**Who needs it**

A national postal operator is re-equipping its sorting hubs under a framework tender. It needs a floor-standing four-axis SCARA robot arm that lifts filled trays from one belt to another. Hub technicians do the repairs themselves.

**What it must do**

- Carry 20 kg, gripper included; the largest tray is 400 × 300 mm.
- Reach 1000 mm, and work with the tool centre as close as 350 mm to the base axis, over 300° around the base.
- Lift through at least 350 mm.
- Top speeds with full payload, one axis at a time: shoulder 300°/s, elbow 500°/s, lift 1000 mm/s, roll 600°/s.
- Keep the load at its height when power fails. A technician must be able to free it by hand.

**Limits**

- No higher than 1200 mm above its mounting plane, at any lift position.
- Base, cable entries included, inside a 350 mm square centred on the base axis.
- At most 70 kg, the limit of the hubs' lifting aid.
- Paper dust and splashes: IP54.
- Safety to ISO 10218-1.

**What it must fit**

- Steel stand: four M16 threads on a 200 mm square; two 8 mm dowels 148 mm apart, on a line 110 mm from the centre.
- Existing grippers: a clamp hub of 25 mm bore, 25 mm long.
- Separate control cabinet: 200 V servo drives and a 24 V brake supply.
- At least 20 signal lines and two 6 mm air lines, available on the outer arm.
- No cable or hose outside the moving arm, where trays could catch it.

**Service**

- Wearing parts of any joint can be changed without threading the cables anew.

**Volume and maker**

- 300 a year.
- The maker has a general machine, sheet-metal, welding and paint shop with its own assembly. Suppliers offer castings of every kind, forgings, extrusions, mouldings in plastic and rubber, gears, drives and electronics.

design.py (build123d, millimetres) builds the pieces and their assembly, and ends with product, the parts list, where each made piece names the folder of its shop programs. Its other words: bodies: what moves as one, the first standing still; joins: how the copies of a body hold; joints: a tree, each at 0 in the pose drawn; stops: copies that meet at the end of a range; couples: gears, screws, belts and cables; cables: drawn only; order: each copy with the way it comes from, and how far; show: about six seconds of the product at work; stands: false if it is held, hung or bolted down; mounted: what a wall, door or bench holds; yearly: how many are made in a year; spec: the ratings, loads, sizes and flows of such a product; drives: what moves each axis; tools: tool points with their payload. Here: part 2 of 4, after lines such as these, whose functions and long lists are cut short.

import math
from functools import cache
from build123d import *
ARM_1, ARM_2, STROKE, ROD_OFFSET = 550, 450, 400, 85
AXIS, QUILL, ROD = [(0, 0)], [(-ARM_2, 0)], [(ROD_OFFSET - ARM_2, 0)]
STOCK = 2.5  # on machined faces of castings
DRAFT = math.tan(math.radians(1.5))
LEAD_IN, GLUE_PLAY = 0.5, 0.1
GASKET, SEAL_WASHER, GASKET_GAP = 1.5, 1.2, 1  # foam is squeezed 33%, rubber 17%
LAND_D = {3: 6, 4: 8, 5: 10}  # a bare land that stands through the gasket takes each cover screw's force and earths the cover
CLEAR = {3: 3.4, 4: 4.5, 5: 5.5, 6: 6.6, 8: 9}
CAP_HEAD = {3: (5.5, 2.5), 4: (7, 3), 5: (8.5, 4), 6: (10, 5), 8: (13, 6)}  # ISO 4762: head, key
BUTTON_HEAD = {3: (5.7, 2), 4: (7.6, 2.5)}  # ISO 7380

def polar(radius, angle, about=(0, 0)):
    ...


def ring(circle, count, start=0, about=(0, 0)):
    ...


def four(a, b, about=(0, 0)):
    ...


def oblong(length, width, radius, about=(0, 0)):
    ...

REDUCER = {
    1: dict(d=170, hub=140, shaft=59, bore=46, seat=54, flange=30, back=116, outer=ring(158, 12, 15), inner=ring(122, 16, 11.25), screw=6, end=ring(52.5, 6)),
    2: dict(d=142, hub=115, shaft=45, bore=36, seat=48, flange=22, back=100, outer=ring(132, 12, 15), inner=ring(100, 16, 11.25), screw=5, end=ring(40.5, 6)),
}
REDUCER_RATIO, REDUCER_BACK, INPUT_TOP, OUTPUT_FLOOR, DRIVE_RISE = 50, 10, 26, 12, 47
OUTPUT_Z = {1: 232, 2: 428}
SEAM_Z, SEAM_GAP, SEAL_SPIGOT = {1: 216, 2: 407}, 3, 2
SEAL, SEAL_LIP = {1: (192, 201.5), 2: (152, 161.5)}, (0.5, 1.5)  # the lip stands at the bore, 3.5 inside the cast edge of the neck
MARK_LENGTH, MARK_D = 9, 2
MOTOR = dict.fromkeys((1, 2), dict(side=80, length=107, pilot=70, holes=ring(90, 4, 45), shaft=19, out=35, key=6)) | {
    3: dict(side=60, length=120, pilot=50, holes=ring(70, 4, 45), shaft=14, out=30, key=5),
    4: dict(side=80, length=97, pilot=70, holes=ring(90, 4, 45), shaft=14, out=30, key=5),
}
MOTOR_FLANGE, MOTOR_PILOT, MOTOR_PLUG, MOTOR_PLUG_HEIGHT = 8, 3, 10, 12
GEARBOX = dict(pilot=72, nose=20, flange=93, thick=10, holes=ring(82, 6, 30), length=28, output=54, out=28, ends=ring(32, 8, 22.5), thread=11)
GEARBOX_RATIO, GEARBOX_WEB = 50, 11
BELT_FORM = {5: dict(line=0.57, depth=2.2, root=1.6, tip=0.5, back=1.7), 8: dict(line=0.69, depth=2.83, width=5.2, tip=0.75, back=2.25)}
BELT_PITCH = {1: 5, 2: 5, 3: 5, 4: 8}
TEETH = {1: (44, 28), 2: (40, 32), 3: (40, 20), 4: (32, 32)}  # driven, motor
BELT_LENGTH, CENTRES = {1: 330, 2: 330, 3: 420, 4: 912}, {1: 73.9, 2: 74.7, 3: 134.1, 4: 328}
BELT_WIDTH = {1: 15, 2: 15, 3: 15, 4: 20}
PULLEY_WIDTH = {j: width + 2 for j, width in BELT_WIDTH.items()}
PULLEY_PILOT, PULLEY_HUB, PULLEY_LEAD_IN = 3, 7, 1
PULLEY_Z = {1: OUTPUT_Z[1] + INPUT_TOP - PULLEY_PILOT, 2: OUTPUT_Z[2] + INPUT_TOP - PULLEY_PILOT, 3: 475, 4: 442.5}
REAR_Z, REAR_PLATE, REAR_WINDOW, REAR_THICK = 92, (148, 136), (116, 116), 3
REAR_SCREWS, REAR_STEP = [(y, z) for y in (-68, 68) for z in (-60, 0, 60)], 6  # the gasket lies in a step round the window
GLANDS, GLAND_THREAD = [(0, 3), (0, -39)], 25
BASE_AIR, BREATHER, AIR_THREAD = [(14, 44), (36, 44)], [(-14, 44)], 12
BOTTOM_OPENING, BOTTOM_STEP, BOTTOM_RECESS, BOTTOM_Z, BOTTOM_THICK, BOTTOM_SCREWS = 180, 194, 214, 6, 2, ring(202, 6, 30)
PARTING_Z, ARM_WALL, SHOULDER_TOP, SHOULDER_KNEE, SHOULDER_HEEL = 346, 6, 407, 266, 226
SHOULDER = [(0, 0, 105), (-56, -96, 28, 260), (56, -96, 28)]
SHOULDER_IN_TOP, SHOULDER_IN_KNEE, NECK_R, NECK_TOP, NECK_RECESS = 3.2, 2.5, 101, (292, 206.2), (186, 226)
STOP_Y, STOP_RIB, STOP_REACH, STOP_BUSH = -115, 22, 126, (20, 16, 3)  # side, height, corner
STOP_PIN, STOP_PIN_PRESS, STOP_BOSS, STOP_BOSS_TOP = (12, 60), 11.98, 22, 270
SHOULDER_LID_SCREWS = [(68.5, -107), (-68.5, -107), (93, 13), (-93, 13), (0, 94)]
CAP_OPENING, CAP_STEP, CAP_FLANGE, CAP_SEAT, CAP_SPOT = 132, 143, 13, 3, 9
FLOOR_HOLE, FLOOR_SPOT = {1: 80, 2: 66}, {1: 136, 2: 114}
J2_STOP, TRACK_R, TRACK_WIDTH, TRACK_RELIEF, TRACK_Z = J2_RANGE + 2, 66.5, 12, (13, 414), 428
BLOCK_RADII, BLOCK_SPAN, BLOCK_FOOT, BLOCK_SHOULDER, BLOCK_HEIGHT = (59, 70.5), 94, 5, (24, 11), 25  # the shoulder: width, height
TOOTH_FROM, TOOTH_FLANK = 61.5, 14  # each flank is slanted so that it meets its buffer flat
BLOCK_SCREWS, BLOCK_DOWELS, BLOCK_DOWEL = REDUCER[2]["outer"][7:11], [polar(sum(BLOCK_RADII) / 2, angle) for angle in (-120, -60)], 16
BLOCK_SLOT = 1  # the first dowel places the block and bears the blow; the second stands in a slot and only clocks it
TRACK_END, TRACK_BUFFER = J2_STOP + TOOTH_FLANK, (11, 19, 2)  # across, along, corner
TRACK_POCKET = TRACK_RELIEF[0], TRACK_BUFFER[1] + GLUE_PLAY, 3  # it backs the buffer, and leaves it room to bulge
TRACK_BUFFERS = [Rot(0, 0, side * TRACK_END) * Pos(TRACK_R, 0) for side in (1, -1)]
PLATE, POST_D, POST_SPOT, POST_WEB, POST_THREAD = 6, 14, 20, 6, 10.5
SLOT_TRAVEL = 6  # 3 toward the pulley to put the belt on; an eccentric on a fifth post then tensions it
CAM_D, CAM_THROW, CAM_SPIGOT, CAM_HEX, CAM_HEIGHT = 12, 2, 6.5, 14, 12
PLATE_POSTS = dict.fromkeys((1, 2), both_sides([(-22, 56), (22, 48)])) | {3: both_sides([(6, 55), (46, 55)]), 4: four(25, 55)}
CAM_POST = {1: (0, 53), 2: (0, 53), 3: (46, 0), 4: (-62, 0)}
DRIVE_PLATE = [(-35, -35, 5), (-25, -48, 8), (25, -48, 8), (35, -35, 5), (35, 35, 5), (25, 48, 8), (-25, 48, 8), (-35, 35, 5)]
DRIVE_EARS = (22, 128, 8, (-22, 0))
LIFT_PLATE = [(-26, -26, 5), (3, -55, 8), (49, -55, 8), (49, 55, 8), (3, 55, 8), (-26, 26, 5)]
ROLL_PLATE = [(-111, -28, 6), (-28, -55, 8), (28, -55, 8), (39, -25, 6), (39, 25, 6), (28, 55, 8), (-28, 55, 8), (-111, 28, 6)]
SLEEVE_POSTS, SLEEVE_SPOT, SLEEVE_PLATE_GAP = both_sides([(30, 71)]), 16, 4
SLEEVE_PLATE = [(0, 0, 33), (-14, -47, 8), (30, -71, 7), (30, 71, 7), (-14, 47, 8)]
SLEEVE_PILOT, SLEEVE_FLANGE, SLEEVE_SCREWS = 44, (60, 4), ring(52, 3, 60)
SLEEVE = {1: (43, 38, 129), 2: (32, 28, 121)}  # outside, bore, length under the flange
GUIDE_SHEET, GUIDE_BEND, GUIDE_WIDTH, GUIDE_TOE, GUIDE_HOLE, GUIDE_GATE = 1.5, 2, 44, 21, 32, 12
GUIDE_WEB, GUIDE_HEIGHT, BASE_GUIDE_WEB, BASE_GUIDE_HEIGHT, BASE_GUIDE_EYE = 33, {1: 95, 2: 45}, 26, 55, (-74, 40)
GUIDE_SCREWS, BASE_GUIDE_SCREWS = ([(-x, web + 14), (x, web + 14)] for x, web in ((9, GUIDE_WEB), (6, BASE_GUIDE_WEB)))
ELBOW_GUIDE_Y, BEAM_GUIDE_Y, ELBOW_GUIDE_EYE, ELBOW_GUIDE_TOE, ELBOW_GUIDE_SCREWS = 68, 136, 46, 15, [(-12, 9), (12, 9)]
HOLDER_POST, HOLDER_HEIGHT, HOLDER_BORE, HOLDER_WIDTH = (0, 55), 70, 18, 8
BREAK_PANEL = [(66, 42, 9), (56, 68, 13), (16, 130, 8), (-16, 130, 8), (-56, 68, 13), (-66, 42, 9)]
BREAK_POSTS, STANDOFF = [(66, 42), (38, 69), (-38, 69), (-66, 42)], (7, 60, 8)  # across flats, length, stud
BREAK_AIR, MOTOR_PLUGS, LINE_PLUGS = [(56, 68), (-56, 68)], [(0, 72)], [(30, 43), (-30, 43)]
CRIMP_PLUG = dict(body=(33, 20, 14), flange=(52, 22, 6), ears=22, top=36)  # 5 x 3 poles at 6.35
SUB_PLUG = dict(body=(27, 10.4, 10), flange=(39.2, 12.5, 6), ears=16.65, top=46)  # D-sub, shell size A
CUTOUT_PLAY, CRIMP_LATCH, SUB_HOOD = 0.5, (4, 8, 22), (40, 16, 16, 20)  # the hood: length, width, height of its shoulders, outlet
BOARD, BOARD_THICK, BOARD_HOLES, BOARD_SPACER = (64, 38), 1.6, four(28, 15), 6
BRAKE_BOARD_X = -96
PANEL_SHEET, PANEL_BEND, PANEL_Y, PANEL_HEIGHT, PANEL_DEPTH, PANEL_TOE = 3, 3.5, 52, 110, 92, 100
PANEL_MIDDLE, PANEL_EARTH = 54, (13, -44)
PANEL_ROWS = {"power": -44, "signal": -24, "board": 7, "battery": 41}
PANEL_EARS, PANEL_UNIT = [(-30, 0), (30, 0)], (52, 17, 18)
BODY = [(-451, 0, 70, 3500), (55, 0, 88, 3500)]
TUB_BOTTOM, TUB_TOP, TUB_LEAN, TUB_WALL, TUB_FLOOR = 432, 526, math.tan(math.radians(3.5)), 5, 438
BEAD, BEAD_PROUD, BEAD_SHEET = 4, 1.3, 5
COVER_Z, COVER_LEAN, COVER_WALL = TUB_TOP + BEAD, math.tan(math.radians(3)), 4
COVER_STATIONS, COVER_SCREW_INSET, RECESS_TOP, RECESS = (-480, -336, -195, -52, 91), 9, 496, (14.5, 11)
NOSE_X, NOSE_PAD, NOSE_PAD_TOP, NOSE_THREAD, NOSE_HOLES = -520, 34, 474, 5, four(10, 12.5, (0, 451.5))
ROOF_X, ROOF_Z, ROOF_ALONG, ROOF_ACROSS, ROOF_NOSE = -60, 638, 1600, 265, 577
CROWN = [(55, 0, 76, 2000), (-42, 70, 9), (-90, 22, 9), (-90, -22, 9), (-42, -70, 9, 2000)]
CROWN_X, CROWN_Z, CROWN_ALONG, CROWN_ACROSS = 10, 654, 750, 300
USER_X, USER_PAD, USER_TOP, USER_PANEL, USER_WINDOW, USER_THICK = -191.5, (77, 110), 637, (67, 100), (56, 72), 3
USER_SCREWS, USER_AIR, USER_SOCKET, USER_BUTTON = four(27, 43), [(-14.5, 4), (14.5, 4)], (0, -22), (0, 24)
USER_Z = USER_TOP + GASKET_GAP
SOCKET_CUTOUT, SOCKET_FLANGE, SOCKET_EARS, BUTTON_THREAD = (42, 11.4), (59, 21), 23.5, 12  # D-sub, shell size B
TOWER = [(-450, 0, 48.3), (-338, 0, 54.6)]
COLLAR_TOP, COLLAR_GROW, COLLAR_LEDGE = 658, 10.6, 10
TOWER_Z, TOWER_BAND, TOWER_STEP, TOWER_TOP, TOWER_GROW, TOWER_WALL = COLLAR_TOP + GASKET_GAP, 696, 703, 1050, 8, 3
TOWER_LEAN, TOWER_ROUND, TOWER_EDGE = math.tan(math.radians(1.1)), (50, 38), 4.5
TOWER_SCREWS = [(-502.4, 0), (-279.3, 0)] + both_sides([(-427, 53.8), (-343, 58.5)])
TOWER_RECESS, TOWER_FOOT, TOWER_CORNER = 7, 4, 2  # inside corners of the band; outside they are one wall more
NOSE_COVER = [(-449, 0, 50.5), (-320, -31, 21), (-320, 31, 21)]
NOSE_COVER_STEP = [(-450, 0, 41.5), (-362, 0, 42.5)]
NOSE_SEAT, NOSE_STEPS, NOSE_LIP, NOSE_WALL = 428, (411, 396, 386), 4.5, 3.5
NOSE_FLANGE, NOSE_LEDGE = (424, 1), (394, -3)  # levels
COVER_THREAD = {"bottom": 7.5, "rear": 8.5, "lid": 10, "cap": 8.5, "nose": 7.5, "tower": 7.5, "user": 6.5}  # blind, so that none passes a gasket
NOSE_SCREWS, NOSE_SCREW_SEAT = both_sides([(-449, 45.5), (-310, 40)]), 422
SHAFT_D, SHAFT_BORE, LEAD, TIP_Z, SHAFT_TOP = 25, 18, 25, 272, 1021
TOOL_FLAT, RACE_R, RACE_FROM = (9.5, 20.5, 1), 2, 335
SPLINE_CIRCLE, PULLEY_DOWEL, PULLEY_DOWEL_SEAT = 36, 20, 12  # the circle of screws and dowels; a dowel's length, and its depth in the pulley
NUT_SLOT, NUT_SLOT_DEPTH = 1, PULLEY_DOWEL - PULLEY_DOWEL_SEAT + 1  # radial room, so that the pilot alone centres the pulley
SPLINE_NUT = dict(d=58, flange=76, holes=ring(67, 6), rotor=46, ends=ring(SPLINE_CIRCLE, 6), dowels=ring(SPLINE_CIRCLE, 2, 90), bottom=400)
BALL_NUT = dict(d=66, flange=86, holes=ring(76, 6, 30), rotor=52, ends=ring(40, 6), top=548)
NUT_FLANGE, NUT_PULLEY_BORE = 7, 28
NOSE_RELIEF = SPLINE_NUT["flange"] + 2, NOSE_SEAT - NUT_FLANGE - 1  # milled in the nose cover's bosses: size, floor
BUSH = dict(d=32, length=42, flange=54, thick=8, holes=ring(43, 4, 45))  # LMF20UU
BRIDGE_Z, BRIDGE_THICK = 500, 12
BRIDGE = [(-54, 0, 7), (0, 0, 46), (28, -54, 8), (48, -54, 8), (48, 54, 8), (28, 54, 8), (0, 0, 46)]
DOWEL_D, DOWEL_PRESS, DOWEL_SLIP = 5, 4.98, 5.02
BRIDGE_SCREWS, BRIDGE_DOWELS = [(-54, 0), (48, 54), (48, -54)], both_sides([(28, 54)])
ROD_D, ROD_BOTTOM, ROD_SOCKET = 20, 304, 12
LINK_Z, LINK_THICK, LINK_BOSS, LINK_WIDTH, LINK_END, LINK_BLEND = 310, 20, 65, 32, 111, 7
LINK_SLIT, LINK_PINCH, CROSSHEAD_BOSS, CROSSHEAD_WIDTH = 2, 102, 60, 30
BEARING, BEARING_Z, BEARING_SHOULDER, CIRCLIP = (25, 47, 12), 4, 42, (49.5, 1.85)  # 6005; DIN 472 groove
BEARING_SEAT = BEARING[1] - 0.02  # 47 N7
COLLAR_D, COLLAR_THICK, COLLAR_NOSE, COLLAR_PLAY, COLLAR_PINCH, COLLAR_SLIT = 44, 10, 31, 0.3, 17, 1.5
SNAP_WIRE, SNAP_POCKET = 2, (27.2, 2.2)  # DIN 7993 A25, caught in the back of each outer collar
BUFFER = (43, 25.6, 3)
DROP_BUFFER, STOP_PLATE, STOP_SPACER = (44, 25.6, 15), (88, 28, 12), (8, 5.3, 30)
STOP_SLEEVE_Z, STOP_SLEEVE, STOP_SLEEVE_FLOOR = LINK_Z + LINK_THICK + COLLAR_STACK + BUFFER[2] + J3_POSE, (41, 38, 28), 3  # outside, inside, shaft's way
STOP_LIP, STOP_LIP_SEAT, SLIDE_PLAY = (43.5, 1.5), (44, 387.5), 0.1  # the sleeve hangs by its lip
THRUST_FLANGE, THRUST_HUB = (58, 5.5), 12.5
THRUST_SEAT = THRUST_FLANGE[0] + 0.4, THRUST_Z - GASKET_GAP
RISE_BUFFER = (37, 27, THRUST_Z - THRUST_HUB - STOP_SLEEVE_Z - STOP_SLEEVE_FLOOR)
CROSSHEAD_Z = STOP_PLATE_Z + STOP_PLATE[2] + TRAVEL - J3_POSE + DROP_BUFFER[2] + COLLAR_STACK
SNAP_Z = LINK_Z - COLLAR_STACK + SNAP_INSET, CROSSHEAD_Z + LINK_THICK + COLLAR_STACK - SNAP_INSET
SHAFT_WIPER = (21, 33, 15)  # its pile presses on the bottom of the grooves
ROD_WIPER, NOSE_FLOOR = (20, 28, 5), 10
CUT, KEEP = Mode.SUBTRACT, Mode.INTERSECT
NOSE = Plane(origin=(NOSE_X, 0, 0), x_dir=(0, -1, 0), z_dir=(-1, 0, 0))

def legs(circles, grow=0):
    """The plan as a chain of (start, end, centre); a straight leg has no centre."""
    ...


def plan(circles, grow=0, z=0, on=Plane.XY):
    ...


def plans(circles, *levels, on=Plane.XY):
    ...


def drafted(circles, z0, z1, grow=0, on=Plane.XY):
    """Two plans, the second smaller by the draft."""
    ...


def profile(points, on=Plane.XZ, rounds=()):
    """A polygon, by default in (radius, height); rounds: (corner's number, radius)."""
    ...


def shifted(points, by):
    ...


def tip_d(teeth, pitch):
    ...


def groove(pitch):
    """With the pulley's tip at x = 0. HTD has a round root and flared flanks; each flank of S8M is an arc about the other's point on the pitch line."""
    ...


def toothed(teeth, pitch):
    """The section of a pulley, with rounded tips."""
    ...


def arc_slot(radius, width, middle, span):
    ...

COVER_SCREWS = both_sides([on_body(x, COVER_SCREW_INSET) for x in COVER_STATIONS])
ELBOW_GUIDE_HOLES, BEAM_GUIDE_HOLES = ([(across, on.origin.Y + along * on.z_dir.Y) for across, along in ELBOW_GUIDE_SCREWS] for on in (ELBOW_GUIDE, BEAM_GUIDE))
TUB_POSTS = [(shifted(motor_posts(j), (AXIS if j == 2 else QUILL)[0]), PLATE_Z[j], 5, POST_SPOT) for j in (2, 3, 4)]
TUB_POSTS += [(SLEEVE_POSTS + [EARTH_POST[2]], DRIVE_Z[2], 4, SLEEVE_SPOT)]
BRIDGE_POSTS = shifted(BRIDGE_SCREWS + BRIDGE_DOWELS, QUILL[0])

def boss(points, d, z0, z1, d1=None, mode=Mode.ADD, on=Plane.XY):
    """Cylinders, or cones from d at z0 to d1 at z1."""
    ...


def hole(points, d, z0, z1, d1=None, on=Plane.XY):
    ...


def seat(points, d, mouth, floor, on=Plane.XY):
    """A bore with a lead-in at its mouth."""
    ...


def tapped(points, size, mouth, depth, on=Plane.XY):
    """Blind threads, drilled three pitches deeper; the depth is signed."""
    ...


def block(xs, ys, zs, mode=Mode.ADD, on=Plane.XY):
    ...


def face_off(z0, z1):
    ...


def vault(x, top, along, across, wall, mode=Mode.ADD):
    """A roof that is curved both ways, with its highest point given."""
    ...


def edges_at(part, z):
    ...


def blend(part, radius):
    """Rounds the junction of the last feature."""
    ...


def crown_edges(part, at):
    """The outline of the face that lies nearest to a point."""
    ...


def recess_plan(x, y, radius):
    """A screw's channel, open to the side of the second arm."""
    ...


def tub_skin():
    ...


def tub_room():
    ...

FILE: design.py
def make_tub():
    unit, floor = REDUCER[2], OUTPUT_Z[2] + OUTPUT_FLOOR
    with BuildPart() as p:
        add(tub_skin())
        add(tub_room(), mode=CUT)
        face_off(TUB_TOP, TUB_TOP + 10)
        boss(COVER_SCREWS, LAND_D[5], TUB_TOP, COVER_Z)
        face_off(0, SEAM_Z[2] + SEAM_GAP)
        hole(COVER_SCREWS, 10, RECESS_TOP - 1, RECESS_TOP + 1)
        hole(COVER_SCREWS, CLEAR[5], RECESS_TOP, COVER_Z)
        tapped(NOSE_HOLES, 4, 0, -NOSE_THREAD, NOSE)
        # Seat on the J2 reducer
        seat(AXIS, unit["hub"] + 0.04, SEAM_Z[2] + SEAM_GAP, OUTPUT_Z[2])
        hole(AXIS, FLOOR_SPOT[2], floor, floor + 2 * STOCK)
        hole(unit["inner"], CLEAR[5], OUTPUT_Z[2], floor)
        # Track of the stop block
        revolve(profile(four(TRACK_RELIEF[0] / 2, TRACK_RELIEF[1] - SEAM_Z[2], (TRACK_R, SEAM_Z[2]))), Axis.Z, mode=CUT)
        extrude(Pos(0, 0, SEAM_Z[2]) * arc_slot(TRACK_R, TRACK_WIDTH, 0, 2 * TRACK_END), TRACK_Z - SEAM_Z[2], dir=(0, 0, 1), mode=CUT)
        for place in TRACK_BUFFERS:
            extrude(place * plan(oblong(*TRACK_POCKET), z=SEAM_Z[2]), TRACK_Z - SEAM_Z[2], mode=CUT)
        # Seats of the spline nut, the linear bush and the nose cover
        block((NOSE_X, NOSE_COVER[1][0] + 26), (-60, 60), (NOSE_SEAT - 10, NOSE_SEAT), CUT)
        seat(QUILL, SPLINE_NUT["d"] + 0.03, NOSE_SEAT, TUB_FLOOR + 1)
        seat(ROD, BUSH["d"] + 0.03, NOSE_SEAT, TUB_FLOOR + 1)
        hole(shifted(SPLINE_NUT["holes"], QUILL[0]), 4, NOSE_SEAT, TUB_FLOOR + 1)
        hole(shifted(BUSH["holes"], ROD[0]), 5, NOSE_SEAT, TUB_FLOOR + 1)
        tapped(NOSE_SCREWS, 4, NOSE_SEAT, COVER_THREAD["nose"])
        # Posts of the motor plates and the bridge
        for points, z, size, spot_d in TUB_POSTS:
            hole(points, spot_d, z, TUB_TOP)
            tapped(points, size, z, -POST_THREAD)
        hole(BRIDGE_POSTS, POST_SPOT - 2, BRIDGE_Z, TUB_TOP)
        tapped(shifted(BRIDGE_SCREWS, QUILL[0]), 6, BRIDGE_Z, -14.5)
        hole(shifted(BRIDGE_DOWELS, QUILL[0]), DOWEL_PRESS, BRIDGE_Z, BRIDGE_Z - 10)
    return p.part


@cache
def cover_form(wall=0):
    """The upper cover's skin, or with a wall the room under it."""
    rim, past = COVER_Z - STOCK, 4 * bool(wall)
    side = lambda z: (z, (COVER_Z - z) * COVER_LEAN - wall)
    with BuildPart() as roof:
        vault(ROOF_X, ROOF_Z, ROOF_ALONG, ROOF_ACROSS, wall)
        loft(plans(BODY, side(rim - past), side(ROOF_Z + 5)), ruled=True, mode=KEEP)
        if not wall:
            fillet(crown_edges(roof, (ROOF_X, 0, ROOF_Z)), 2)
    with BuildPart() as crown:
        loft(plans(CROWN, (ROOF_NOSE + 20, 3.5 - wall), (CROWN_Z + 1, -1 - wall)), ruled=True)
        vault(CROWN_X, CROWN_Z, CROWN_ALONG, CROWN_ACROSS, wall, KEEP)
        if not wall:
            fillet(crown_edges(crown, (CROWN_X, 0, CROWN_Z)), 2)
    with BuildPart() as p:
        add(roof.part)
        add(crown.part)
        blend(p, 2.5 * (not wall))
        top = COLLAR_TOP - COLLAR_LEDGE if wall else TOWER_Z + STOCK
        loft(plans(TOWER, *((z, COLLAR_GROW + (COLLAR_TOP - z) * DRAFT - wall) for z in (COVER_Z + 15, top))), ruled=True)
        blend(p, 2.5 * (not wall))
        top = USER_TOP - 9 if wall else USER_Z + STOCK
        loft(drafted(oblong(*USER_PAD, 6, (USER_X, 0)), ROOF_NOSE + 20, top, 1 - wall), ruled=True)
        blend(p, 2.5 * (not wall))
        if wall:
            extrude(plan(TOWER, -2.5, COLLAR_TOP - COLLAR_LEDGE - 1), COLLAR_LEDGE + STOCK + 5)
            extrude(plan(oblong(*USER_WINDOW, 6, (USER_X, 0)), z=top - 1), 9 + STOCK + 5)
            for x, y in COVER_SCREWS:
                loft(plans(recess_plan(x, y, 6.5), (rim - past - 1, 0), (COVER_Z + 20, 0.8)), ruled=True, mode=CUT)
    return p.part


def make_upper_cover():
    with BuildPart() as p:
        add(cover_form())
        add(cover_form(COVER_WALL), mode=CUT)
        face_off(0, COVER_Z)
        face_off(COLLAR_TOP, COLLAR_TOP + 10)
        extrude(plan(oblong(*USER_PAD, 6, (USER_X, 0)), 3, USER_TOP), 10, mode=CUT)
        tapped(COVER_SCREWS, 5, COVER_Z, 14)
        for points, z, cover in (TOWER_SCREWS, TOWER_Z, "tower"), (shifted(USER_SCREWS, (USER_X, 0)), USER_Z, "user"):
            boss(points, LAND_D[3], z - GASKET_GAP, z)
            tapped(points, 3, z, -COVER_THREAD[cover])
    return p.part


@cache
def nose_cover_form(wall=0):
    top, (step, lip, bottom) = NOSE_SEAT + STOCK, NOSE_STEPS
    with BuildPart() as p:
        loft(plans(NOSE_COVER, (top, -wall), (step + wall, -1.2 - wall)), ruled=True)
        loft(plans(NOSE_COVER_STEP, (step + wall + 1, -wall), (bottom + NOSE_FLOOR, -NOSE_LIP - wall) if wall else (lip, -1.5)), ruled=True)
        if wall:
            for x, y in NOSE_SCREWS:
                loft(plans(nose_notch(x, y, 6.6), (top + 1, 0), (step + 2, 0.8)), ruled=True, mode=CUT)
        else:
            fillet(edges_at(p, lip), 0.8)
            loft(drafted(NOSE_COVER, top, *NOSE_FLANGE), ruled=True)
            loft(drafted(NOSE_COVER_STEP, lip + 1, *NOSE_LEDGE), ruled=True)
            for x, y in NOSE_SCREWS[:2]:
                loft(plans(nose_notch(x, y, 3.7), (step - 1, 0.3), (NOSE_SCREW_SEAT - 1, 0)), ruled=True, mode=CUT)
            loft(plans(NOSE_COVER_STEP, (lip + 1, -NOSE_LIP), (bottom - STOCK, -NOSE_LIP - 0.6)), ruled=True)
            # Zero mark of J4, over the shaft's flat
            front = NOSE_COVER_STEP[0][0] - NOSE_COVER_STEP[0][2]
            hole(AXIS, MARK_D + 0.8, -2, step - lip - 0.5, MARK_D, Plane((front + 1.2, 0, lip), z_dir=(-1.5, 0, step - lip)))
    return p.part


def nose_notch(x, y, radius):
    return [(x, y, radius), (x, y + math.copysign(12, y), radius)] if x < ROD[0][0] else [(x, y, radius), (x + 12, y + math.copysign(12, y), radius + 6)]


def make_nose_cover():
    top, (step, lip, bottom) = NOSE_SEAT - GASKET_GAP, NOSE_STEPS
    with BuildPart() as p:
        add(nose_cover_form())
        add(nose_cover_form(NOSE_WALL), mode=CUT)
        face_off(top, top + 10)
        face_off(0, bottom)
        hole(NOSE_SCREWS, 8, step - 1, NOSE_SCREW_SEAT)
        hole(QUILL, *NOSE_RELIEF, top)
        boss(NOSE_SCREWS, LAND_D[4], top, NOSE_SEAT)
        hole(NOSE_SCREWS, CLEAR[4], NOSE_SCREW_SEAT, NOSE_SEAT)
        # The stop sleeve's way, and the seats of its lip and of the thrust bush's gasket
        hole(QUILL, STOP_SLEEVE[0], bottom, step)
        for d, floor in STOP_LIP_SEAT, THRUST_SEAT:
            hole(QUILL, d, floor, step)
        seat(ROD, ROD_WIPER[1], bottom, bottom + ROD_WIPER[2])
        hole(ROD, ROD_D + 2, bottom, bottom + NOSE_FLOOR + 1)
    return p.part


# Moulded tower cap


@cache
def tower_form(wall=0):
    """The cap's skin, or with a wall the room in it; its foot is at z = 0."""
    band, step, top = (z - TOWER_Z for z in (TOWER_BAND, TOWER_STEP, TOWER_TOP))
    lean = lambda z: (step - z) * TOWER_LEAN - wall
    drop = wall / 2
    levels = (0, TOWER_GROW - wall), (band - drop, TOWER_GROW - 2.4 - wall), (step - drop, lean(step - drop)), (top + 1, lean(top + 1))
    with BuildPart() as p:
        loft(plans(TOWER, *levels), ruled=True)
        fillet(edges_at(p, band - drop), TOWER_CORNER + TOWER_WALL - wall)
        fillet(edges_at(p, step - drop), TOWER_CORNER + wall)
        front, rear = (x + side * (r + lean(top) + 0.4) for (x, y, r), side in zip(TOWER, (-1, 1)))
        side_view = [(front - 30, -1), (rear + 30, -1), (rear + 3, top - 100), (rear, top - wall), (front, top - wall), (front - 3, top - 100)]
        extrude(profile(side_view, rounds=[(3, TOWER_ROUND[1] - wall), (4, TOWER_ROUND[0] - wall)]), 100, both=True, mode=KEEP)
        fillet([e for e in p.edges() if e.bounding_box().min.Z > top - 100 and (e.geom_type != GeomType.LINE or abs(e.center().Y) > 3)], TOWER_EDGE - wall)
        for x, y in TOWER_SCREWS:
            outward = (x, y + math.copysign(10, y)) if y else (x + math.copysign(10, x - TOWER[0][0]), 0)
            channel = [(x, y, TOWER_RECESS / 2 + wall), (*outward, TOWER_RECESS / 2 + wall + 0.5)]
            loft(plans(channel, (-1 if wall else TOWER_FOOT, -0.1), (step + 2, 0.55)), ruled=True, mode=CUT)
    return p.part


def make_tower_cap():
    with BuildPart() as p:
        add(tower_form())
        add(tower_form(TOWER_WALL), mode=CUT)
        hole(TOWER_SCREWS, CLEAR[3], 0, TOWER_FOOT, CLEAR[3] + 0.1)
    return p.part


# Plates, brackets and boards


def disc(d, about=(0, 0)):
    return Pos(*about) * Face(Wire.make_circle(d / 2))


def slots(joint):
    """Along the belt for the plate's M5 screws, and across it for the eccentric."""
    for point in PLATE_POSTS[joint]:
        extrude(plan(shifted([(side * SLOT_TRAVEL / 2, 0, CLEAR[5] / 2) for side in (-1, 1)], point)), PLATE, mode=CUT)
    extrude(plan(shifted([(0, side * CAM_THROW, CAM_D / 2 + 0.15) for side in (-1, 1)], CAM_POST[joint])), PLATE, mode=CUT)


def make_rear_plate():
    with BuildPart() as p:
        extrude(plan(oblong(*REAR_PLATE, 6)), REAR_THICK)
        hole(REAR_SCREWS, CLEAR[4], 0, REAR_THICK)
        hole(GLANDS, GLAND_THREAD + 0.4, 0, REAR_THICK)
        hole(BASE_AIR + BREATHER, AIR_THREAD + 0.4, 0, REAR_THICK)
    return p.part


def make_bottom_plate():
    with BuildPart() as p:
        boss(AXIS, BOTTOM_RECESS - 2, 0, BOTTOM_THICK)
        hole(BOTTOM_SCREWS, CLEAR[4], 0, BOTTOM_THICK)
    return p.part


SOCKET_SCREWS = shifted([(-SOCKET_EARS, 0), (SOCKET_EARS, 0)], USER_SOCKET)


def make_user_panel():
    with BuildPart() as p:
        extrude(plan(oblong(*USER_PANEL, 5)), USER_THICK)
        hole(USER_SCREWS, CLEAR[3], 0, USER_THICK)
        hole(USER_AIR, AIR_THREAD + 0.4, 0, USER_THICK)
        hole([USER_BUTTON], BUTTON_THREAD + 0.4, 0, USER_THICK)
        extrude(plan(oblong(*SOCKET_CUTOUT, 3, USER_SOCKET)), USER_THICK, mode=CUT)
        hole(SOCKET_SCREWS, 3, 0, USER_THICK)
    return p.part


BRAKE_BOARD_HOLES = [(BRAKE_BOARD_X + y, x) for x, y in BOARD_HOLES]


def make_drive_plate():
    with BuildPart() as p:
        extrude(plan(DRIVE_PLATE), PLATE)
        extrude(plan(oblong(*DRIVE_EARS)), PLATE)
        seat(AXIS, MOTOR[1]["pilot"] + 0.03, PLATE, 0)
        hole(MOTOR[1]["holes"], 5, 0, PLATE)
        slots(1)
    return p.part


def make_sleeve_plate():
    with BuildPart() as p:
        extrude(plan(SLEEVE_PLATE), PLATE)
        extrude(plan(shifted(DRIVE_PLATE, (CENTRES[1], 0)), SLEEVE_PLATE_GAP), PLATE, mode=CUT)
        seat(AXIS, SLEEVE_PILOT, PLATE, 0)
        hole(SLEEVE_POSTS, CLEAR[4], 0, PLATE)
        hole(SLEEVE_SCREWS, 3, 0, PLATE)
        hole(GUIDE_SCREWS, 4, 0, PLATE)
    return p.part


def make_lift_plate():
    with BuildPart() as p:
        extrude(plan(LIFT_PLATE), PLATE)
        seat(AXIS, MOTOR[3]["pilot"] + 0.03, PLATE, 0)
        hole(MOTOR[3]["holes"], 5, 0, PLATE)
        slots(3)
    return p.part


def make_roll_plate():
    with BuildPart() as p:
        extrude(plan(ROLL_PLATE), PLATE)
        seat(AXIS, GEARBOX["pilot"] + 0.03, PLATE, 0)
        hole(GEARBOX["holes"], CLEAR[5], 0, PLATE)
        hole(BRAKE_BOARD_HOLES, 3, 0, PLATE)
        hole([HOLDER_POST], 4, 0, PLATE)
        slots(4)
    return p.part


def make_nut_bridge():
    with BuildPart() as p:
        extrude(plan(BRIDGE), BRIDGE_THICK)
        seat(AXIS, BALL_NUT["d"] + 0.03, BRIDGE_THICK, 0)
        hole(BALL_NUT["holes"], 5, 0, BRIDGE_THICK)
        hole(BRIDGE_SCREWS, CLEAR[6], 0, BRIDGE_THICK)
        hole(BRIDGE_DOWELS, DOWEL_SLIP, 0, BRIDGE_THICK)
    return p.part


def keyhole(about=(0, 0), angle=0):
    """The hole of a harness clamp, with the gate through which the lines are laid in."""
    with BuildSketch() as opening:
        Circle(GUIDE_HOLE / 2)
        Rectangle(GUIDE_WIDTH / 2 + 1, GUIDE_GATE, align=(Align.MIN, Align.CENTER))
    return Pos(*about) * Rot(0, 0, angle) * opening.face()

def z_bracket(web, screws, high):
    t, r, toe, nose = GUIDE_SHEET, GUIDE_BEND, web + GUIDE_TOE, GUIDE_WIDTH / 2
    with BuildPart() as p:
        fold = [(toe, 0), (toe, t), (web + t, t), (web + t, high), (0, high), (0, high - t), (web, high - t), (web, 0)]
        extrude(profile(fold, Plane.YZ, [(2, r), (3, r + t), (6, r), (7, r + t)]), nose, both=True)
        boss(AXIS, 2 * nose, high - t, high)
        hole(screws, CLEAR[4], 0, t)
        extrude(Pos(0, 0, high) * keyhole(angle=-90), -t, mode=CUT)
    return p.part


def make_shoulder_bracket():
    return z_bracket(GUIDE_WEB, GUIDE_SCREWS, GUIDE_HEIGHT[1])


def make_harness_bracket():
    return z_bracket(GUIDE_WEB, GUIDE_SCREWS, GUIDE_HEIGHT[2])


def make_base_bracket():
    return z_bracket(BASE_GUIDE_WEB, BASE_GUIDE_SCREWS, BASE_GUIDE_HEIGHT)


def angle_sheet(leg, toe, width, t, r):
    """A sheet that is bent once: its leg lies along x, its toe along z."""
    fold = [(0, 0), (leg, 0), (leg, t), (t, t), (t, toe), (0, toe)]
    extrude(profile(fold, rounds=[(0, r + t), (3, r)]), width / 2, both=True)


ELBOW_BRACKET = (ELBOW_GUIDE_EYE + GUIDE_WIDTH / 2, ELBOW_GUIDE_TOE, GUIDE_WIDTH, GUIDE_SHEET, GUIDE_BEND)


def make_elbow_bracket():
    with BuildPart() as p:
        angle_sheet(*ELBOW_BRACKET)
        hole(ELBOW_GUIDE_SCREWS, CLEAR[4], 0, GUIDE_SHEET, on=Plane.YZ)
        extrude(keyhole((ELBOW_GUIDE_EYE, 0)), GUIDE_SHEET, mode=CUT)
    return p.part


def ears(plug, points=AXIS):
    return [(x + side * plug["ears"], y) for x, y in points for side in (-1, 1)]


BREAK_EARS = ears(CRIMP_PLUG, MOTOR_PLUGS) + ears(SUB_PLUG, LINE_PLUGS)


def make_plug_panel():
    with BuildPart() as p:
        extrude(plan(BREAK_PANEL), PANEL_SHEET)
        for plug, points in (CRIMP_PLUG, MOTOR_PLUGS), (SUB_PLUG, LINE_PLUGS):
            for point in points:
                extrude(plan(oblong(*plug["body"][:2], 2, point), CUTOUT_PLAY), PANEL_SHEET, mode=CUT)
        hole(BREAK_EARS, CLEAR[3], 0, PANEL_SHEET)
        hole(BREAK_POSTS, CLEAR[4], 0, PANEL_SHEET)
        hole(BEAM_GUIDE_HOLES, 4, 0, PANEL_SHEET)
        hole(BREAK_AIR, AIR_THREAD, 0, PANEL_SHEET)
    return p.part


def make_stop_plate():
    with BuildPart() as p:
        add(tube(*STOP_PLATE))
        hole(BALL_NUT["holes"], CLEAR[5], 0, STOP_PLATE[2])
    return p.part


def panel_row(row, points=AXIS):
    return shifted(points, (PANEL_MIDDLE, PANEL_ROWS[row]))


PANEL_TAPPED = panel_row("board", BOARD_HOLES) + [at for row in ("power", "signal", "battery") for at in panel_row(row, PANEL_EARS)]
# The nuts of the glands and the air fittings clamp the panel's toe to the bare inner face of the rear plate, which earths it: (place, size)
PANEL_TOE_HOLES = [((z, y + PANEL_Y), thread + 0.4) for points, thread in ((GLANDS, GLAND_THREAD), (BASE_AIR + BREATHER, AIR_THREAD)) for y, z in points]


def make_connector_panel():
    t = PANEL_SHEET
    with BuildPart() as p:
        angle_sheet(PANEL_DEPTH, PANEL_TOE, PANEL_HEIGHT, t, PANEL_BEND)
        hole(PANEL_TAPPED, 3, 0, t)
        hole([PANEL_EARTH], CLEAR[4], 0, t)
        for point, d in PANEL_TOE_HOLES:
            hole([point], d, 0, t, on=Plane.YZ)
    return p.part


def bare_board():
    with BuildPart() as p:
        block(*((-side / 2, side / 2) for side in BOARD), (0, BOARD_THICK))
        hole(BOARD_HOLES, 3.2, 0, BOARD_THICK)
    return p.part


def make_battery_board():
    return bare_board()


def make_brake_board():
    return bare_board()


# Gaskets and buffers, drawn at their free thickness


def gasket(outside, inside, screws=(), size=4, eye=0, thick=GASKET):
    with BuildPart() as p:
        extrude(outside, thick)
        extrude(inside, thick, mode=CUT)
        if eye:
            boss(screws, eye, 0, thick)
        if screws:
            hole(screws, LAND_D[size] + 0.2, 0, thick)
    return p.part


def make_rear_gasket():
    return gasket(plan(oblong(*REAR_WINDOW, 8), REAR_STEP - 0.3), plan(oblong(*REAR_WINDOW, 8)))


def make_bottom_gasket():
    return gasket(disc(BOTTOM_STEP - 0.6), disc(BOTTOM_OPENING))


def make_lid_gasket():
    return gasket(plan(SHOULDER, -SHOULDER_IN_TOP - 0.3), plan(SHOULDER, -SHOULDER_IN_TOP - ARM_WALL), SHOULDER_LID_SCREWS, 4, 13.5)


def make_cap_gasket():
    return gasket(disc(CAP_STEP - 0.6), disc(CAP_OPENING + 1))


def make_seam_gasket():
    return gasket(plan(BODY, BEAD_PROUD), plan(BODY, -TUB_WALL - 3), COVER_SCREWS, 5, 18.5, BEAD_SHEET)


def make_tower_gasket():
    return gasket(plan(TOWER, TOWER_GROW + 2), plan(TOWER, -1.5), TOWER_SCREWS, 3)


def make_panel_gasket():
    return gasket(plan(oblong(*USER_PANEL, 5)), plan(oblong(*USER_WINDOW, 6)), USER_SCREWS, 3)


def make_nose_gasket():
    return gasket(plan(NOSE_COVER, NOSE_FLANGE[1]), plan(NOSE_COVER, -NOSE_WALL - 0.5), NOSE_SCREWS, 4, 11.5)


def make_thrust_gasket():
    return gasket(disc(THRUST_FLANGE[0]), disc(STOP_LIP_SEAT[0] + 1))


def tube(outside, bore, length):
    with BuildPart() as p:
        boss(AXIS, outside, 0, length)
        hole(AXIS, bore, 0, length)
    return p.part


def make_buffer():
    return tube(*BUFFER)


def make_drop_buffer():
    return tube(*DROP_BUFFER)


def make_rise_buffer():
    return tube(*RISE_BUFFER)


def make_track_buffer():
    """Polyurethane, 95 Shore A."""
    with BuildPart() as p:
        extrude(plan(oblong(*TRACK_BUFFER)), TRACK_Z - TRACK_RELIEF[1])
    return p.part


def stop_bush_outline():
    return plan(oblong(STOP_BUSH[0], STOP_BUSH[0], STOP_BUSH[2]))


STOP_BUSH_BORE = STOP_PIN[0] + GLUE_PLAY


def make_stop_bush():
    """Polyurethane, 90 Shore A, on the hardened pin."""
    with BuildPart() as p:
        extrude(stop_bush_outline(), STOP_BUSH[1])
        hole(AXIS, STOP_BUSH_BORE, 0, STOP_BUSH[1])
    return p.part


# Turned pieces

# The hub that each hollow pulley sits on: pilot, bore, screws, their size
PULLEY_SEAT = {
    1: (REDUCER[1]["shaft"], REDUCER[1]["bore"], REDUCER[1]["end"], 3),
    2: (REDUCER[2]["shaft"], REDUCER[2]["bore"] - 1.5, REDUCER[2]["end"], 3),
    3: (BALL_NUT["rotor"], NUT_PULLEY_BORE, BALL_NUT["ends"], 4),
    4: (SPLINE_NUT["rotor"], NUT_PULLEY_BORE, SPLINE_NUT["ends"], 4),
}
PULLEY_DOWEL_FLOOR = PULLEY_PILOT + PULLEY_DOWEL_SEAT


def hollow_pulley(joint):
    (pilot, bore, screws, size), width = PULLEY_SEAT[joint], PULLEY_WIDTH[joint]
    tip = tip_d(TEETH[joint][0], BELT_PITCH[joint]) / 2
    with BuildPart() as p:
        extrude(toothed(TEETH[joint][0], BELT_PITCH[joint]), width, dir=(0, 0, 1))
        # Lead-in for the belt
        revolve(profile([(tip - PULLEY_LEAD_IN, width), (tip + 1, width - PULLEY_LEAD_IN - 1), (tip + 1, width)]), Axis.Z, mode=CUT)
        seat(AXIS, pilot + 0.03, 0, PULLEY_PILOT)
        hole(AXIS, bore, 0, width)
        hole(screws, CLEAR[size], 0, width)
        if joint == 4:
            seat(SPLINE_NUT["dowels"], DOWEL_PRESS, PULLEY_PILOT, PULLEY_DOWEL_FLOOR)
    return p.part


def make_j1_pulley():
    return hollow_pulley(1)


def make_j2_pulley():
    return hollow_pulley(2)


def make_j3_pulley():
    return hollow_pulley(3)


def make_j4_pulley():
    return hollow_pulley(4)


def sleeve_profile(joint):
    """Outside from the lower end up, and inside from the upper end down, as (radius, height)."""
    (outside, bore, length), (flange, thick), pilot = SLEEVE[joint], SLEEVE_FLANGE, (SLEEVE_PILOT - 0.1) / 2
    out = [(outside / 2 - LEAD_IN, -length), (outside / 2, LEAD_IN - length), (outside / 2, 1 - PLATE), (pilot, 1 - PLATE), (pilot, 0), (flange / 2, 0), (flange / 2, thick)]
    return out, [(bore / 2 + 2, thick), (bore / 2, thick - 2), (bore / 2, 1 - length), (bore / 2 + 0.6, -length)]


def cable_sleeve(joint):
    with BuildPart() as p:
        revolve(profile(sum(sleeve_profile(joint), [])), Axis.Z)
        hole(SLEEVE_SCREWS, CLEAR[3], 0, SLEEVE_FLANGE[1])
    return p.part


def make_j1_sleeve():
    return cable_sleeve(1)


def make_j2_sleeve():
    return cable_sleeve(2)


def make_tension_cam():
    with BuildPart() as p:
        boss(AXIS, CAM_D, 0, CAM_SPIGOT)
        chamfer(edges_at(p, 0), LEAD_IN)
        hexagon(CAM_HEX, CAM_SPIGOT, CAM_HEIGHT)
        hole([(0, CAM_THROW)], CLEAR[5], 0, CAM_HEIGHT)
    return p.part


STOP_SLEEVE_LENGTH = STOP_LIP_SEAT[1] - STOP_SLEEVE_Z


def make_stop_sleeve():
    """A cup round the rise buffer; the underside of its lip is at z = 0."""
    outside, inside, way = STOP_SLEEVE
    with BuildPart() as p:
        boss(AXIS, outside - SLIDE_PLAY, -STOP_SLEEVE_LENGTH, 0)
        chamfer(edges_at(p, -STOP_SLEEVE_LENGTH), LEAD_IN)
        boss(AXIS, STOP_LIP[0], 0, STOP_LIP[1])
        seat(AXIS, inside, STOP_LIP[1], STOP_SLEEVE_FLOOR - STOP_SLEEVE_LENGTH)
        hole(AXIS, way, -STOP_SLEEVE_LENGTH, 0)
    return p.part


def make_thrust_bush():
    """Its hub guides the stop sleeve and holds the shaft's wiper; the underside of its flange is at z = 0."""
    flange, top = THRUST_FLANGE
    with BuildPart() as p:
        boss(AXIS, STOP_SLEEVE[1] - SLIDE_PLAY, -THRUST_HUB, 0)
        chamfer(edges_at(p, -THRUST_HUB), LEAD_IN)
        boss(AXIS, flange, 0, top)
        seat(AXIS, SHAFT_WIPER[1], top, top - SHAFT_WIPER[2])
        hole(AXIS, RISE_BUFFER[1], -THRUST_HUB, top)
    return p.part


COLLAR_REACH, COLLAR_SEAT, COLLAR_SPOT = BEARING_Z + COLLAR_PLAY, 4.75, 7.5
COLLAR_SIDE = Plane(origin=(COLLAR_PINCH, 0, COLLAR_THICK / 2), x_dir=(1, 0, 0), z_dir=(0, -1, 0))


def make_clamp_collar():
    with BuildPart() as p:
        boss(AXIS, COLLAR_D, 0, COLLAR_THICK)
        chamfer(edges_at(p, COLLAR_THICK), LEAD_IN)
        boss(AXIS, COLLAR_NOSE, -COLLAR_REACH, 0)
        seat(AXIS, SHAFT_D + 0.02, -COLLAR_REACH, COLLAR_THICK)
        hole(AXIS, SNAP_POCKET[0], COLLAR_THICK - SNAP_POCKET[1], COLLAR_THICK)
        extrude(plan([(x, 0, COLLAR_SPOT / 2) for x in (0, COLLAR_SPOT)], z=COLLAR_SEAT, on=COLLAR_SIDE), COLLAR_D / 2, mode=CUT)
        hole(AXIS, CLEAR[4], 0, COLLAR_SEAT, on=COLLAR_SIDE)
        hole(AXIS, 4, -COLLAR_D / 2, 0, on=COLLAR_SIDE)
        block((0, COLLAR_D), (-COLLAR_SLIT / 2, COLLAR_SLIT / 2), (-COLLAR_REACH, COLLAR_THICK), CUT)
    return p.part


ROD_LENGTH, ROD_THREAD = CROSSHEAD_Z + ROD_SOCKET - ROD_BOTTOM, 14


def make_guide_rod():
    with BuildPart() as p:
        boss(AXIS, ROD_D, 0, ROD_LENGTH)
        chamfer(edges_at(p, 0) + edges_at(p, ROD_LENGTH), 1)
        tapped(AXIS, 8, ROD_LENGTH, -ROD_THREAD)
    return p.part


# Milled pieces


def stop_block_outline():
    return arc_slot(sum(BLOCK_RADII) / 2, BLOCK_RADII[1] - BLOCK_RADII[0], -90, BLOCK_SPAN)


def stop_block_slot():
    """It points at the round dowel hole, and so takes up the scatter of the dowels' distance."""
    return plan(shifted([(side * BLOCK_SLOT / 2, 0, DOWEL_SLIP / 2) for side in (-1, 1)], BLOCK_DOWELS[1]))


# Each flank lies where its buffer's face stands when the two meet: (side, the buffer's plane, the face's y in it)
TOOTH_FLANKS = [(side, Plane(Rot(0, 0, side * TOOTH_FLANK - 90)), -side * TRACK_BUFFER[1] / 2) for side in (1, -1)]


def make_stop_block():
    (width, shoulder), outer = BLOCK_SHOULDER, BLOCK_RADII[1]
    with BuildPart() as p:
        extrude(stop_block_outline(), BLOCK_FOOT, dir=(0, 0, 1))
        block((-width / 2, width / 2), (-TOOTH_FROM, -outer), (BLOCK_FOOT, BLOCK_HEIGHT))
        boss(AXIS, 2 * outer, 0, BLOCK_HEIGHT, mode=KEEP)
        for side, on, flank in TOOTH_FLANKS:
            block((0, 2 * outer), (flank, side * width), (shoulder, BLOCK_HEIGHT), CUT, on)
        hole(BLOCK_SCREWS, CLEAR[5], 0, BLOCK_FOOT)
        hole(BLOCK_DOWELS[:1], DOWEL_SLIP, 0, BLOCK_FOOT)
        extrude(stop_block_slot(), BLOCK_FOOT, mode=CUT)
    return p.part


LINK_SIDE = Plane(origin=(0, -LINK_WIDTH / 2, LINK_THICK / 2), x_dir=(1, 0, 0), z_dir=(0, -1, 0))
LINK_SPOT = (9.5, 5.5)


def link_outline(d, width, end, corner):
    with BuildSketch() as outline:
        Circle(d / 2)
        with Locations((end / 2, 0)):
            RectangleRounded(end, width, corner)
        fillet([v for v in outline.vertices() if 0 < v.X < d / 2 and abs(abs(v.Y) - width / 2) < 0.01], LINK_BLEND)
    return outline.sketch


def lower_link_outline():
    return link_outline(LINK_BOSS, LINK_WIDTH, LINK_END, 2)


def crosshead_outline():
    return link_outline(CROSSHEAD_BOSS, CROSSHEAD_WIDTH, ROD_OFFSET + CROSSHEAD_WIDTH / 2, 12)


def bearing_seat():
    """For a 6005 bearing between a shoulder and a DIN 472 ring."""
    seat(AXIS, BEARING_SEAT, LINK_THICK, BEARING_Z)
    hole(AXIS, BEARING_SHOULDER, 0, BEARING_Z)
    hole(AXIS, CIRCLIP[0], BEARING_Z + BEARING[2], BEARING_Z + BEARING[2] + CIRCLIP[1])


def make_lower_link():
    with BuildPart() as p:
        extrude(lower_link_outline(), LINK_THICK)
        bearing_seat()
        seat([(ROD_OFFSET, 0)], ROD_D + 0.02, LINK_THICK, 0)
        block((ROD_OFFSET, LINK_END), (-LINK_SLIT / 2, LINK_SLIT / 2), (0, LINK_THICK), CUT)
        hole([(LINK_PINCH, 0)], LINK_SPOT[0], 0, -LINK_SPOT[1], on=LINK_SIDE)
        hole([(LINK_PINCH, 0)], CLEAR[5], 0, -LINK_WIDTH / 2, on=LINK_SIDE)
        hole([(LINK_PINCH, 0)], 5, 0, -LINK_WIDTH, on=LINK_SIDE)
        hole([(ROD_OFFSET, 0)], 5, 0, -LINK_WIDTH / 2, on=LINK_SIDE)
    return p.part


def make_crosshead():
    with BuildPart() as p:
        extrude(crosshead_outline(), LINK_THICK)
        bearing_seat()
        seat([(ROD_OFFSET, 0)], ROD_D + 0.02, 0, ROD_SOCKET)
        hole([(ROD_OFFSET, 0)], CLEAR[8], 0, LINK_THICK)
    return p.part


# Bought units, by their outer sizes

RUN = 0.05  # running gap inside a unit
GRIP, LIP_SQUEEZE = 0.3, 0.4  # rubber is drawn so far into its seat, and a lip into its track
KEY_RISE = {19: 2.5, 14: 2}  # DIN 6885
CAPTIVE_WASHER = 1


def hexagon(across, z0, z1, mode=Mode.ADD):
    extrude(profile(ring(across / math.cos(math.pi / 6), 6), Plane.XY.offset(z0)), z1 - z0, mode=mode)


@cache
def make_screw(size, length, head="cap"):
    with BuildPart() as p:
        if head == "button":
            d, key = BUTTON_HEAD[size]
            top = [(d / 2, 0), (d / 2, 0.08 * size), (0.45 * d, 0.22 * size), (0.34 * d, 0.42 * size), (0.23 * d, 0.55 * size), (0, 0.55 * size)]
        elif head == "set":
            key, top = size / 2, [(0, 0)]
        else:
            d, key = CAP_HEAD[size]
            top = [(d / 2, 0), (d / 2, 0.9 * size), (0.45 * d, size), (0, size)]
        revolve(profile([(0, -length), (0.4 * size, -length), (size / 2, 0.1 * size - length), (size / 2, 0), *top]), Axis.Z)
        hexagon(key, top[-1][1] - 0.45 * size, top[-1][1], CUT)
        if head == "washer":
            boss(AXIS, 2 * size, -CAPTIVE_WASHER, 0)
    return p.part


def make_jack_post(length):
    """It takes the 4-40 UNC locking screw of a D-sub plug."""
    with BuildPart() as p:
        boss(AXIS, 3, -length, 0)
        hexagon(5, 0, 4.8)
        hole(AXIS, 2.85, 0.8, 4.8)
    return p.part


def make_dowel(d, length):
    with BuildPart() as p:
        boss(AXIS, d, 0, length)
        chamfer(p.edges().filter_by(GeomType.CIRCLE), LEAD_IN)
    return p.part


def race(unit, gap=0):
    """The output ring of a reducer, with the vee of its crossed rollers."""
    r, low, middle = unit["hub"] / 2 + gap, 5 - unit["seat"] - gap, unit["flange"] / 2 - unit["seat"]
    return profile([(0, low), (r, low), (r, middle - 3), (r + 3, middle), (r, middle + 3), (r, 0), (0, 0)])


def make_reducer_flange(joint):
    unit = REDUCER[joint]
    with BuildPart() as p:
        boss(AXIS, unit["d"], -unit["seat"], unit["flange"] - unit["seat"])
        boss(AXIS, unit["back"], -unit["seat"] - REDUCER_BACK, -unit["seat"])
        revolve(race(unit, RUN), Axis.Z, mode=CUT)
        hole(AXIS, unit["shaft"] + 2 * RUN, -100, 0)
        hole(unit["outer"], CLEAR[unit["screw"]], -100, 0)
        if joint == 2:
            hole(BLOCK_DOWELS, DOWEL_PRESS, unit["flange"] - unit["seat"] + BLOCK_FOOT - BLOCK_DOWEL, 0)
    return p.part


def make_reducer_output(joint):
    unit = REDUCER[joint]
    with BuildPart() as p:
        revolve(race(unit), Axis.Z)
        hole(AXIS, unit["shaft"] + 2 * RUN, -100, 0)
        hole(AXIS, 0.7 * unit["hub"] + 2 * RUN, -32 - RUN, -14 + RUN)
        hole(unit["inner"], unit["screw"], -11, 0)
    return p.part


def make_wave_generator(joint):
    unit = REDUCER[joint]
    with BuildPart() as p:
        boss(AXIS, unit["shaft"], -unit["seat"] - REDUCER_BACK - 3, INPUT_TOP)
        boss(AXIS, 0.7 * unit["hub"], -32, -14)
        hole(AXIS, unit["bore"], -100, INPUT_TOP)
        hole(unit["end"], 3, INPUT_TOP - 8, INPUT_TOP)
    return p.part


def make_lip_seal(joint):
    inside, outside = SEAL[joint][0] / 2 - GRIP, SEAL[joint][1] / 2
    with BuildPart() as p:
        near, far, track = *(SEAL[joint][0] / 2 + edge for edge in SEAL_LIP), SEAM_GAP + LIP_SQUEEZE
        lip = [(inside, 0), (outside, 0), (outside, SEAL_SPIGOT), (far + 1, SEAL_SPIGOT), (far, track), (near, track), (near, SEAL_SPIGOT), (inside, SEAL_SPIGOT)]
        revolve(profile(lip), Axis.Z)
    return p.part


def rotor_drum(motor, gap=0, mode=Mode.ADD):
    boss(AXIS, motor["shaft"] + 2 * gap, -motor["out"], motor["length"] - 10 + gap, mode=mode)
    boss(AXIS, motor["side"] / 2 + 2 * gap, 16 - gap, 0.6 * motor["length"] + gap, mode=mode)


def motor_plugs(motor):
    """The undersides of the power and the encoder plug, which stand on the motor's -x side."""
    return [(-motor["side"] / 2 - MOTOR_PLUG / 2, y, motor["length"] - 14) for y in (-8, 8)]


def make_stator(motor):
    half, corner = motor["side"] / 2, motor["holes"][0][0]
    with BuildPart() as p:
        extrude(plan(oblong(2 * half, 2 * half, 5)), motor["length"] - 18)
        extrude(profile([(sx * a, sy * b) for sx, sy in four(1, 1) for a, b in ((half, half / 2), (half / 2, half))[:: sx * sy]], Plane.XY.offset(motor["length"] - 18)), 18)
        for x, y in four(half, half):
            extrude(plan(oblong(*[2 * (half - corner + 5.5)] * 2, 5, (x, y)), z=MOTOR_FLANGE), motor["length"], mode=CUT)
        boss(AXIS, motor["pilot"], -MOTOR_PILOT, 0)
        for x, y, z in motor_plugs(motor):
            block((x - MOTOR_PLUG / 2, -half), (y - 6, y + 6), (z, z + MOTOR_PLUG_HEIGHT))
        hole(motor["holes"], CLEAR[5], 0, MOTOR_FLANGE)
        rotor_drum(motor, RUN, CUT)
    return p.part


def key(motor, z0, z1, gap=0, mode=Mode.ADD):
    block((0, motor["shaft"] / 2 + KEY_RISE[motor["shaft"]] + gap), (-motor["key"] / 2, motor["key"] / 2), (z0, z1), mode)


def make_rotor(motor):
    with BuildPart() as p:
        rotor_drum(motor)
        key(motor, 2 - motor["out"], -MOTOR_PILOT - 1)
    return p.part


def hub_d(motor):
    return motor["shaft"] + 2 * KEY_RISE[motor["shaft"]] + 10


def set_screw_plane(joint):
    return Plane(origin=(hub_d(MOTOR[joint]) / 2, 0, PULLEY_WIDTH[joint] + 1 + PULLEY_HUB / 2), x_dir=(0, 1, 0), z_dir=(1, 0, 0))


PINION_SCREW_SEAT = PULLEY_WIDTH[4] + 1 - PULLEY_PILOT - GEARBOX_WEB


def make_motor_pulley(joint):
    teeth, pitch, width, motor = TEETH[joint][1], BELT_PITCH[joint], PULLEY_WIDTH[joint], MOTOR[joint]
    with BuildPart() as p:
        extrude(toothed(teeth, pitch), width, dir=(0, 0, 1))
        for z in (-1, width):
            boss(AXIS, tip_d(teeth, pitch) + 5, z, z + 1)
        if joint == 4:
            seat(AXIS, GEARBOX["output"] + 0.03, width + 1, width + 1 - PULLEY_PILOT)
            hole(AXIS, 46, -1, PINION_SCREW_SEAT)
            hole(GEARBOX["ends"], CLEAR[6], -1, width)
        else:
            boss(AXIS, hub_d(motor), width + 1, width + 1 + PULLEY_HUB)
            hole(AXIS, motor["shaft"] + 0.02, -1, 50)
            key(motor, -1, 50, 0.2, CUT)
            hole(AXIS, 4, 0, -6, on=set_screw_plane(joint))
    return p.part


def make_belt(joint):
    """Its teeth are drawn on the free spans only."""
    pitch = BELT_PITCH[joint]
    wheels = [(x, 0, tip_d(teeth, pitch) / 2) for x, teeth in zip((0, CENTRES[joint]), TEETH[joint])]
    with BuildPart() as p:
        extrude(plan(wheels, BELT_FORM[pitch]["back"]), BELT_WIDTH[joint])
        extrude(plan(wheels), BELT_WIDTH[joint], mode=CUT)
        for start, end, centre in legs(wheels):
            if not centre:
                span, outward = math.dist(start, end), math.degrees(math.atan2(end[1] - start[1], end[0] - start[0])) - 90
                places = [polar(s, outward + 90, start) for s in range(3 * pitch, int(span) - 2 * pitch, pitch)]
                if "root" in BELT_FORM[pitch]:
                    boss(places, 0.6 * pitch, 0, BELT_WIDTH[joint])
                else:
                    extrude([Pos(*at) * Rot(0, 0, outward) * groove(pitch) for at in places], BELT_WIDTH[joint], dir=(0, 0, 1))
    return p.part


def gearbox_carrier(gap=0, mode=Mode.ADD):
    """The output flange, with the ring of its crossed rollers."""
    boss(AXIS, GEARBOX["output"] + 2 * gap, -GEARBOX["out"], -6 + gap, mode=mode)
    boss(AXIS, GEARBOX["output"] + 6 + 2 * gap, -16 - gap, -10 + gap, mode=mode)


def gearbox_wave_generator(gap=0, mode=Mode.ADD):
    boss(AXIS, 44 + 2 * gap, -6 + RUN - gap, 6 + gap, mode=mode)
    boss(AXIS, 24 + 2 * gap, 6, GEARBOX["length"] - 5 + 4 * gap, mode=mode)


def make_gearbox_case():
    motor, length = MOTOR[4], GEARBOX["length"]
    with BuildPart() as p:
        boss(AXIS, GEARBOX["pilot"], -GEARBOX["nose"], 0)
        boss(AXIS, GEARBOX["flange"], 0, GEARBOX["thick"])
        extrude(plan(oblong(motor["side"], motor["side"], 5), z=GEARBOX["thick"]), length - GEARBOX["thick"])
        hole(AXIS, motor["pilot"] + 0.03, length - 5, length)
        gearbox_carrier(RUN, CUT)
        gearbox_wave_generator(RUN, CUT)
        hole(GEARBOX["holes"], 5, 0, GEARBOX["thick"] - 0.5)
        hole(motor["holes"], 5, length - 9, length)
    return p.part


def make_gearbox_output():
    with BuildPart() as p:
        gearbox_carrier()
        hole(GEARBOX["ends"], 6, -GEARBOX["out"], GEARBOX["thread"] - GEARBOX["out"])
    return p.part


def make_gearbox_input():
    motor, length = MOTOR[4], GEARBOX["length"]
    with BuildPart() as p:
        gearbox_wave_generator()
        hole(AXIS, motor["shaft"] + 0.02, length - motor["out"] - 1, length)
        key(motor, length - motor["out"], length, 0.2, CUT)
    return p.part


# Each nut of the ball screw spline, from its flange's seat: the end that takes the pulley, and the far end
SPLINE_ENDS = PULLEY_Z[4] + PULLEY_PILOT - NOSE_SEAT, SPLINE_NUT["bottom"] - NOSE_SEAT
BALL_ENDS = BRIDGE_Z + BRIDGE_THICK - (PULLEY_Z[3] + PULLEY_WIDTH[3] - PULLEY_PILOT), BRIDGE_Z + BRIDGE_THICK - BALL_NUT["top"]
NUT_GAP, NUT_BALL, NUT_BALLS, NUT_ROWS = 1, 5, 18, (-21, 3)


def raceways(nut):
    with Locations(*[(0, 0, z) for z in NUT_ROWS]):
        Torus((nut["rotor"] + NUT_GAP) / 2, NUT_BALL / 2 + RUN, mode=CUT)


def make_nut_bearing(nut):
    """One row of balls in its cage."""
    with BuildPart() as p:
        boss(AXIS, nut["rotor"] + 1.6 * NUT_GAP, -3.5, 3.5)
        hole(AXIS, nut["rotor"] + 0.4 * NUT_GAP, -3.5, 3.5)
        with PolarLocations((nut["rotor"] + NUT_GAP) / 2, NUT_BALLS, 180 / NUT_BALLS):
            Sphere(NUT_BALL / 2, rotation=(0, 90, 0))
    return p.part


def make_nut_ring(nut, ends, size):
    with BuildPart() as p:
        boss(AXIS, nut["d"], ends[1], 10)
        boss(AXIS, nut["flange"], -NUT_FLANGE, 0)
        hole(AXIS, nut["rotor"] + 2 * NUT_GAP, ends[1], 10)
        raceways(nut)
        hole(nut["holes"], CLEAR[size], -NUT_FLANGE, 0)
    return p.part


def make_nut(nut, ends):
    with BuildPart() as p:
        boss(AXIS, nut["rotor"], ends[1] + NUT_GAP, ends[0])
        raceways(nut)
        hole(AXIS, SHAFT_D + 2 * RUN, ends[1], ends[0])
        hole(nut["ends"], 4, ends[0] - 9, ends[0])
        # Drive slots: ordered with the nut, hardened, and in line with its pilot's axis within 0.02
        for point in nut.get("dowels", []):
            slot = shifted([(0, side * NUT_SLOT / 2, DOWEL_SLIP / 2) for side in (-1, 1)], point)
            extrude(plan(slot, z=ends[0]), NUT_SLOT_DEPTH, dir=(0, 0, -1), mode=CUT)
            loft(plans(slot, (ends[0], LEAD_IN), (ends[0] - LEAD_IN, 0)), ruled=True, mode=CUT)
    return p.part

def make_tool_shaft():
    """Tool end: 25 h7 with an 18 mm bore and a flat. Race and splines run out through the top end, which enters the nuts."""
    length, first = SHAFT_TOP - TIP_Z, RACE_FROM - TIP_Z
    track = SHAFT_D / 2 + 0.6
    with BuildPart() as turn:
        add(Solid.sweep(Plane.XZ * disc(2 * RACE_R, (track, 0)), Edge.make_helix(LEAD, LEAD, track), is_frenet=True))
    with BuildPart() as p:
        boss(AXIS, SHAFT_D, 0, length, on=Plane(Rot(0, 0, 90)))
        chamfer(p.edges().filter_by(GeomType.CIRCLE), LEAD_IN)
        for k in range(math.ceil((length + RACE_R - first) / LEAD)):
            add(Pos(0, 0, first + k * LEAD) * turn.part, mode=CUT, clean=False)
        hole(ring(2 * track + 1.2, 3, 60), 2 * RACE_R, first - 5, length)
        hole(AXIS, SHAFT_BORE, 0, length)
        with Locations(*[(0, 0, z - TIP_Z) for z in SNAP_Z]):
            Torus(SHAFT_D / 2, SNAP_WIRE / 2 + RUN, mode=CUT)
        block((-SHAFT_D, TOOL_FLAT[2] - SHAFT_D / 2), (-SHAFT_D, SHAFT_D), TOOL_FLAT[:2], CUT)
    return p.part


def make_linear_bush():
    with BuildPart() as p:
        boss(AXIS, BUSH["d"], 0, BUSH["length"] - BUSH["thick"])
        boss(AXIS, BUSH["flange"], -BUSH["thick"], 0)
        hole(AXIS, ROD_D + 0.04, -BUSH["thick"], BUSH["length"])
        hole(BUSH["holes"], CLEAR[5], -BUSH["thick"], 0)
    return p.part


def make_circlip():
    with BuildPart() as p:
        add(tube(CIRCLIP[0], BEARING_SHOULDER + 1, CIRCLIP[1] - 0.1))
        block((0, CIRCLIP[0]), (-4, 4), (0, 2), CUT)
    return p.part


def make_snap_ring():
    with BuildPart() as p:
        Torus(SHAFT_D / 2, SNAP_WIRE / 2)
        block((0, SHAFT_D), (-1.5, 1.5), (-SNAP_WIRE, SNAP_WIRE), CUT)
    return p.part


def make_wiper(rod, outside, length):
    return tube(outside + 2 * GRIP, rod - 2 * GRIP, length)


def make_earth_nut():
    with BuildPart() as p:
        hexagon(7, 0, 3.2)
        hole(AXIS, 4, 0, 3.2)
    return p.part
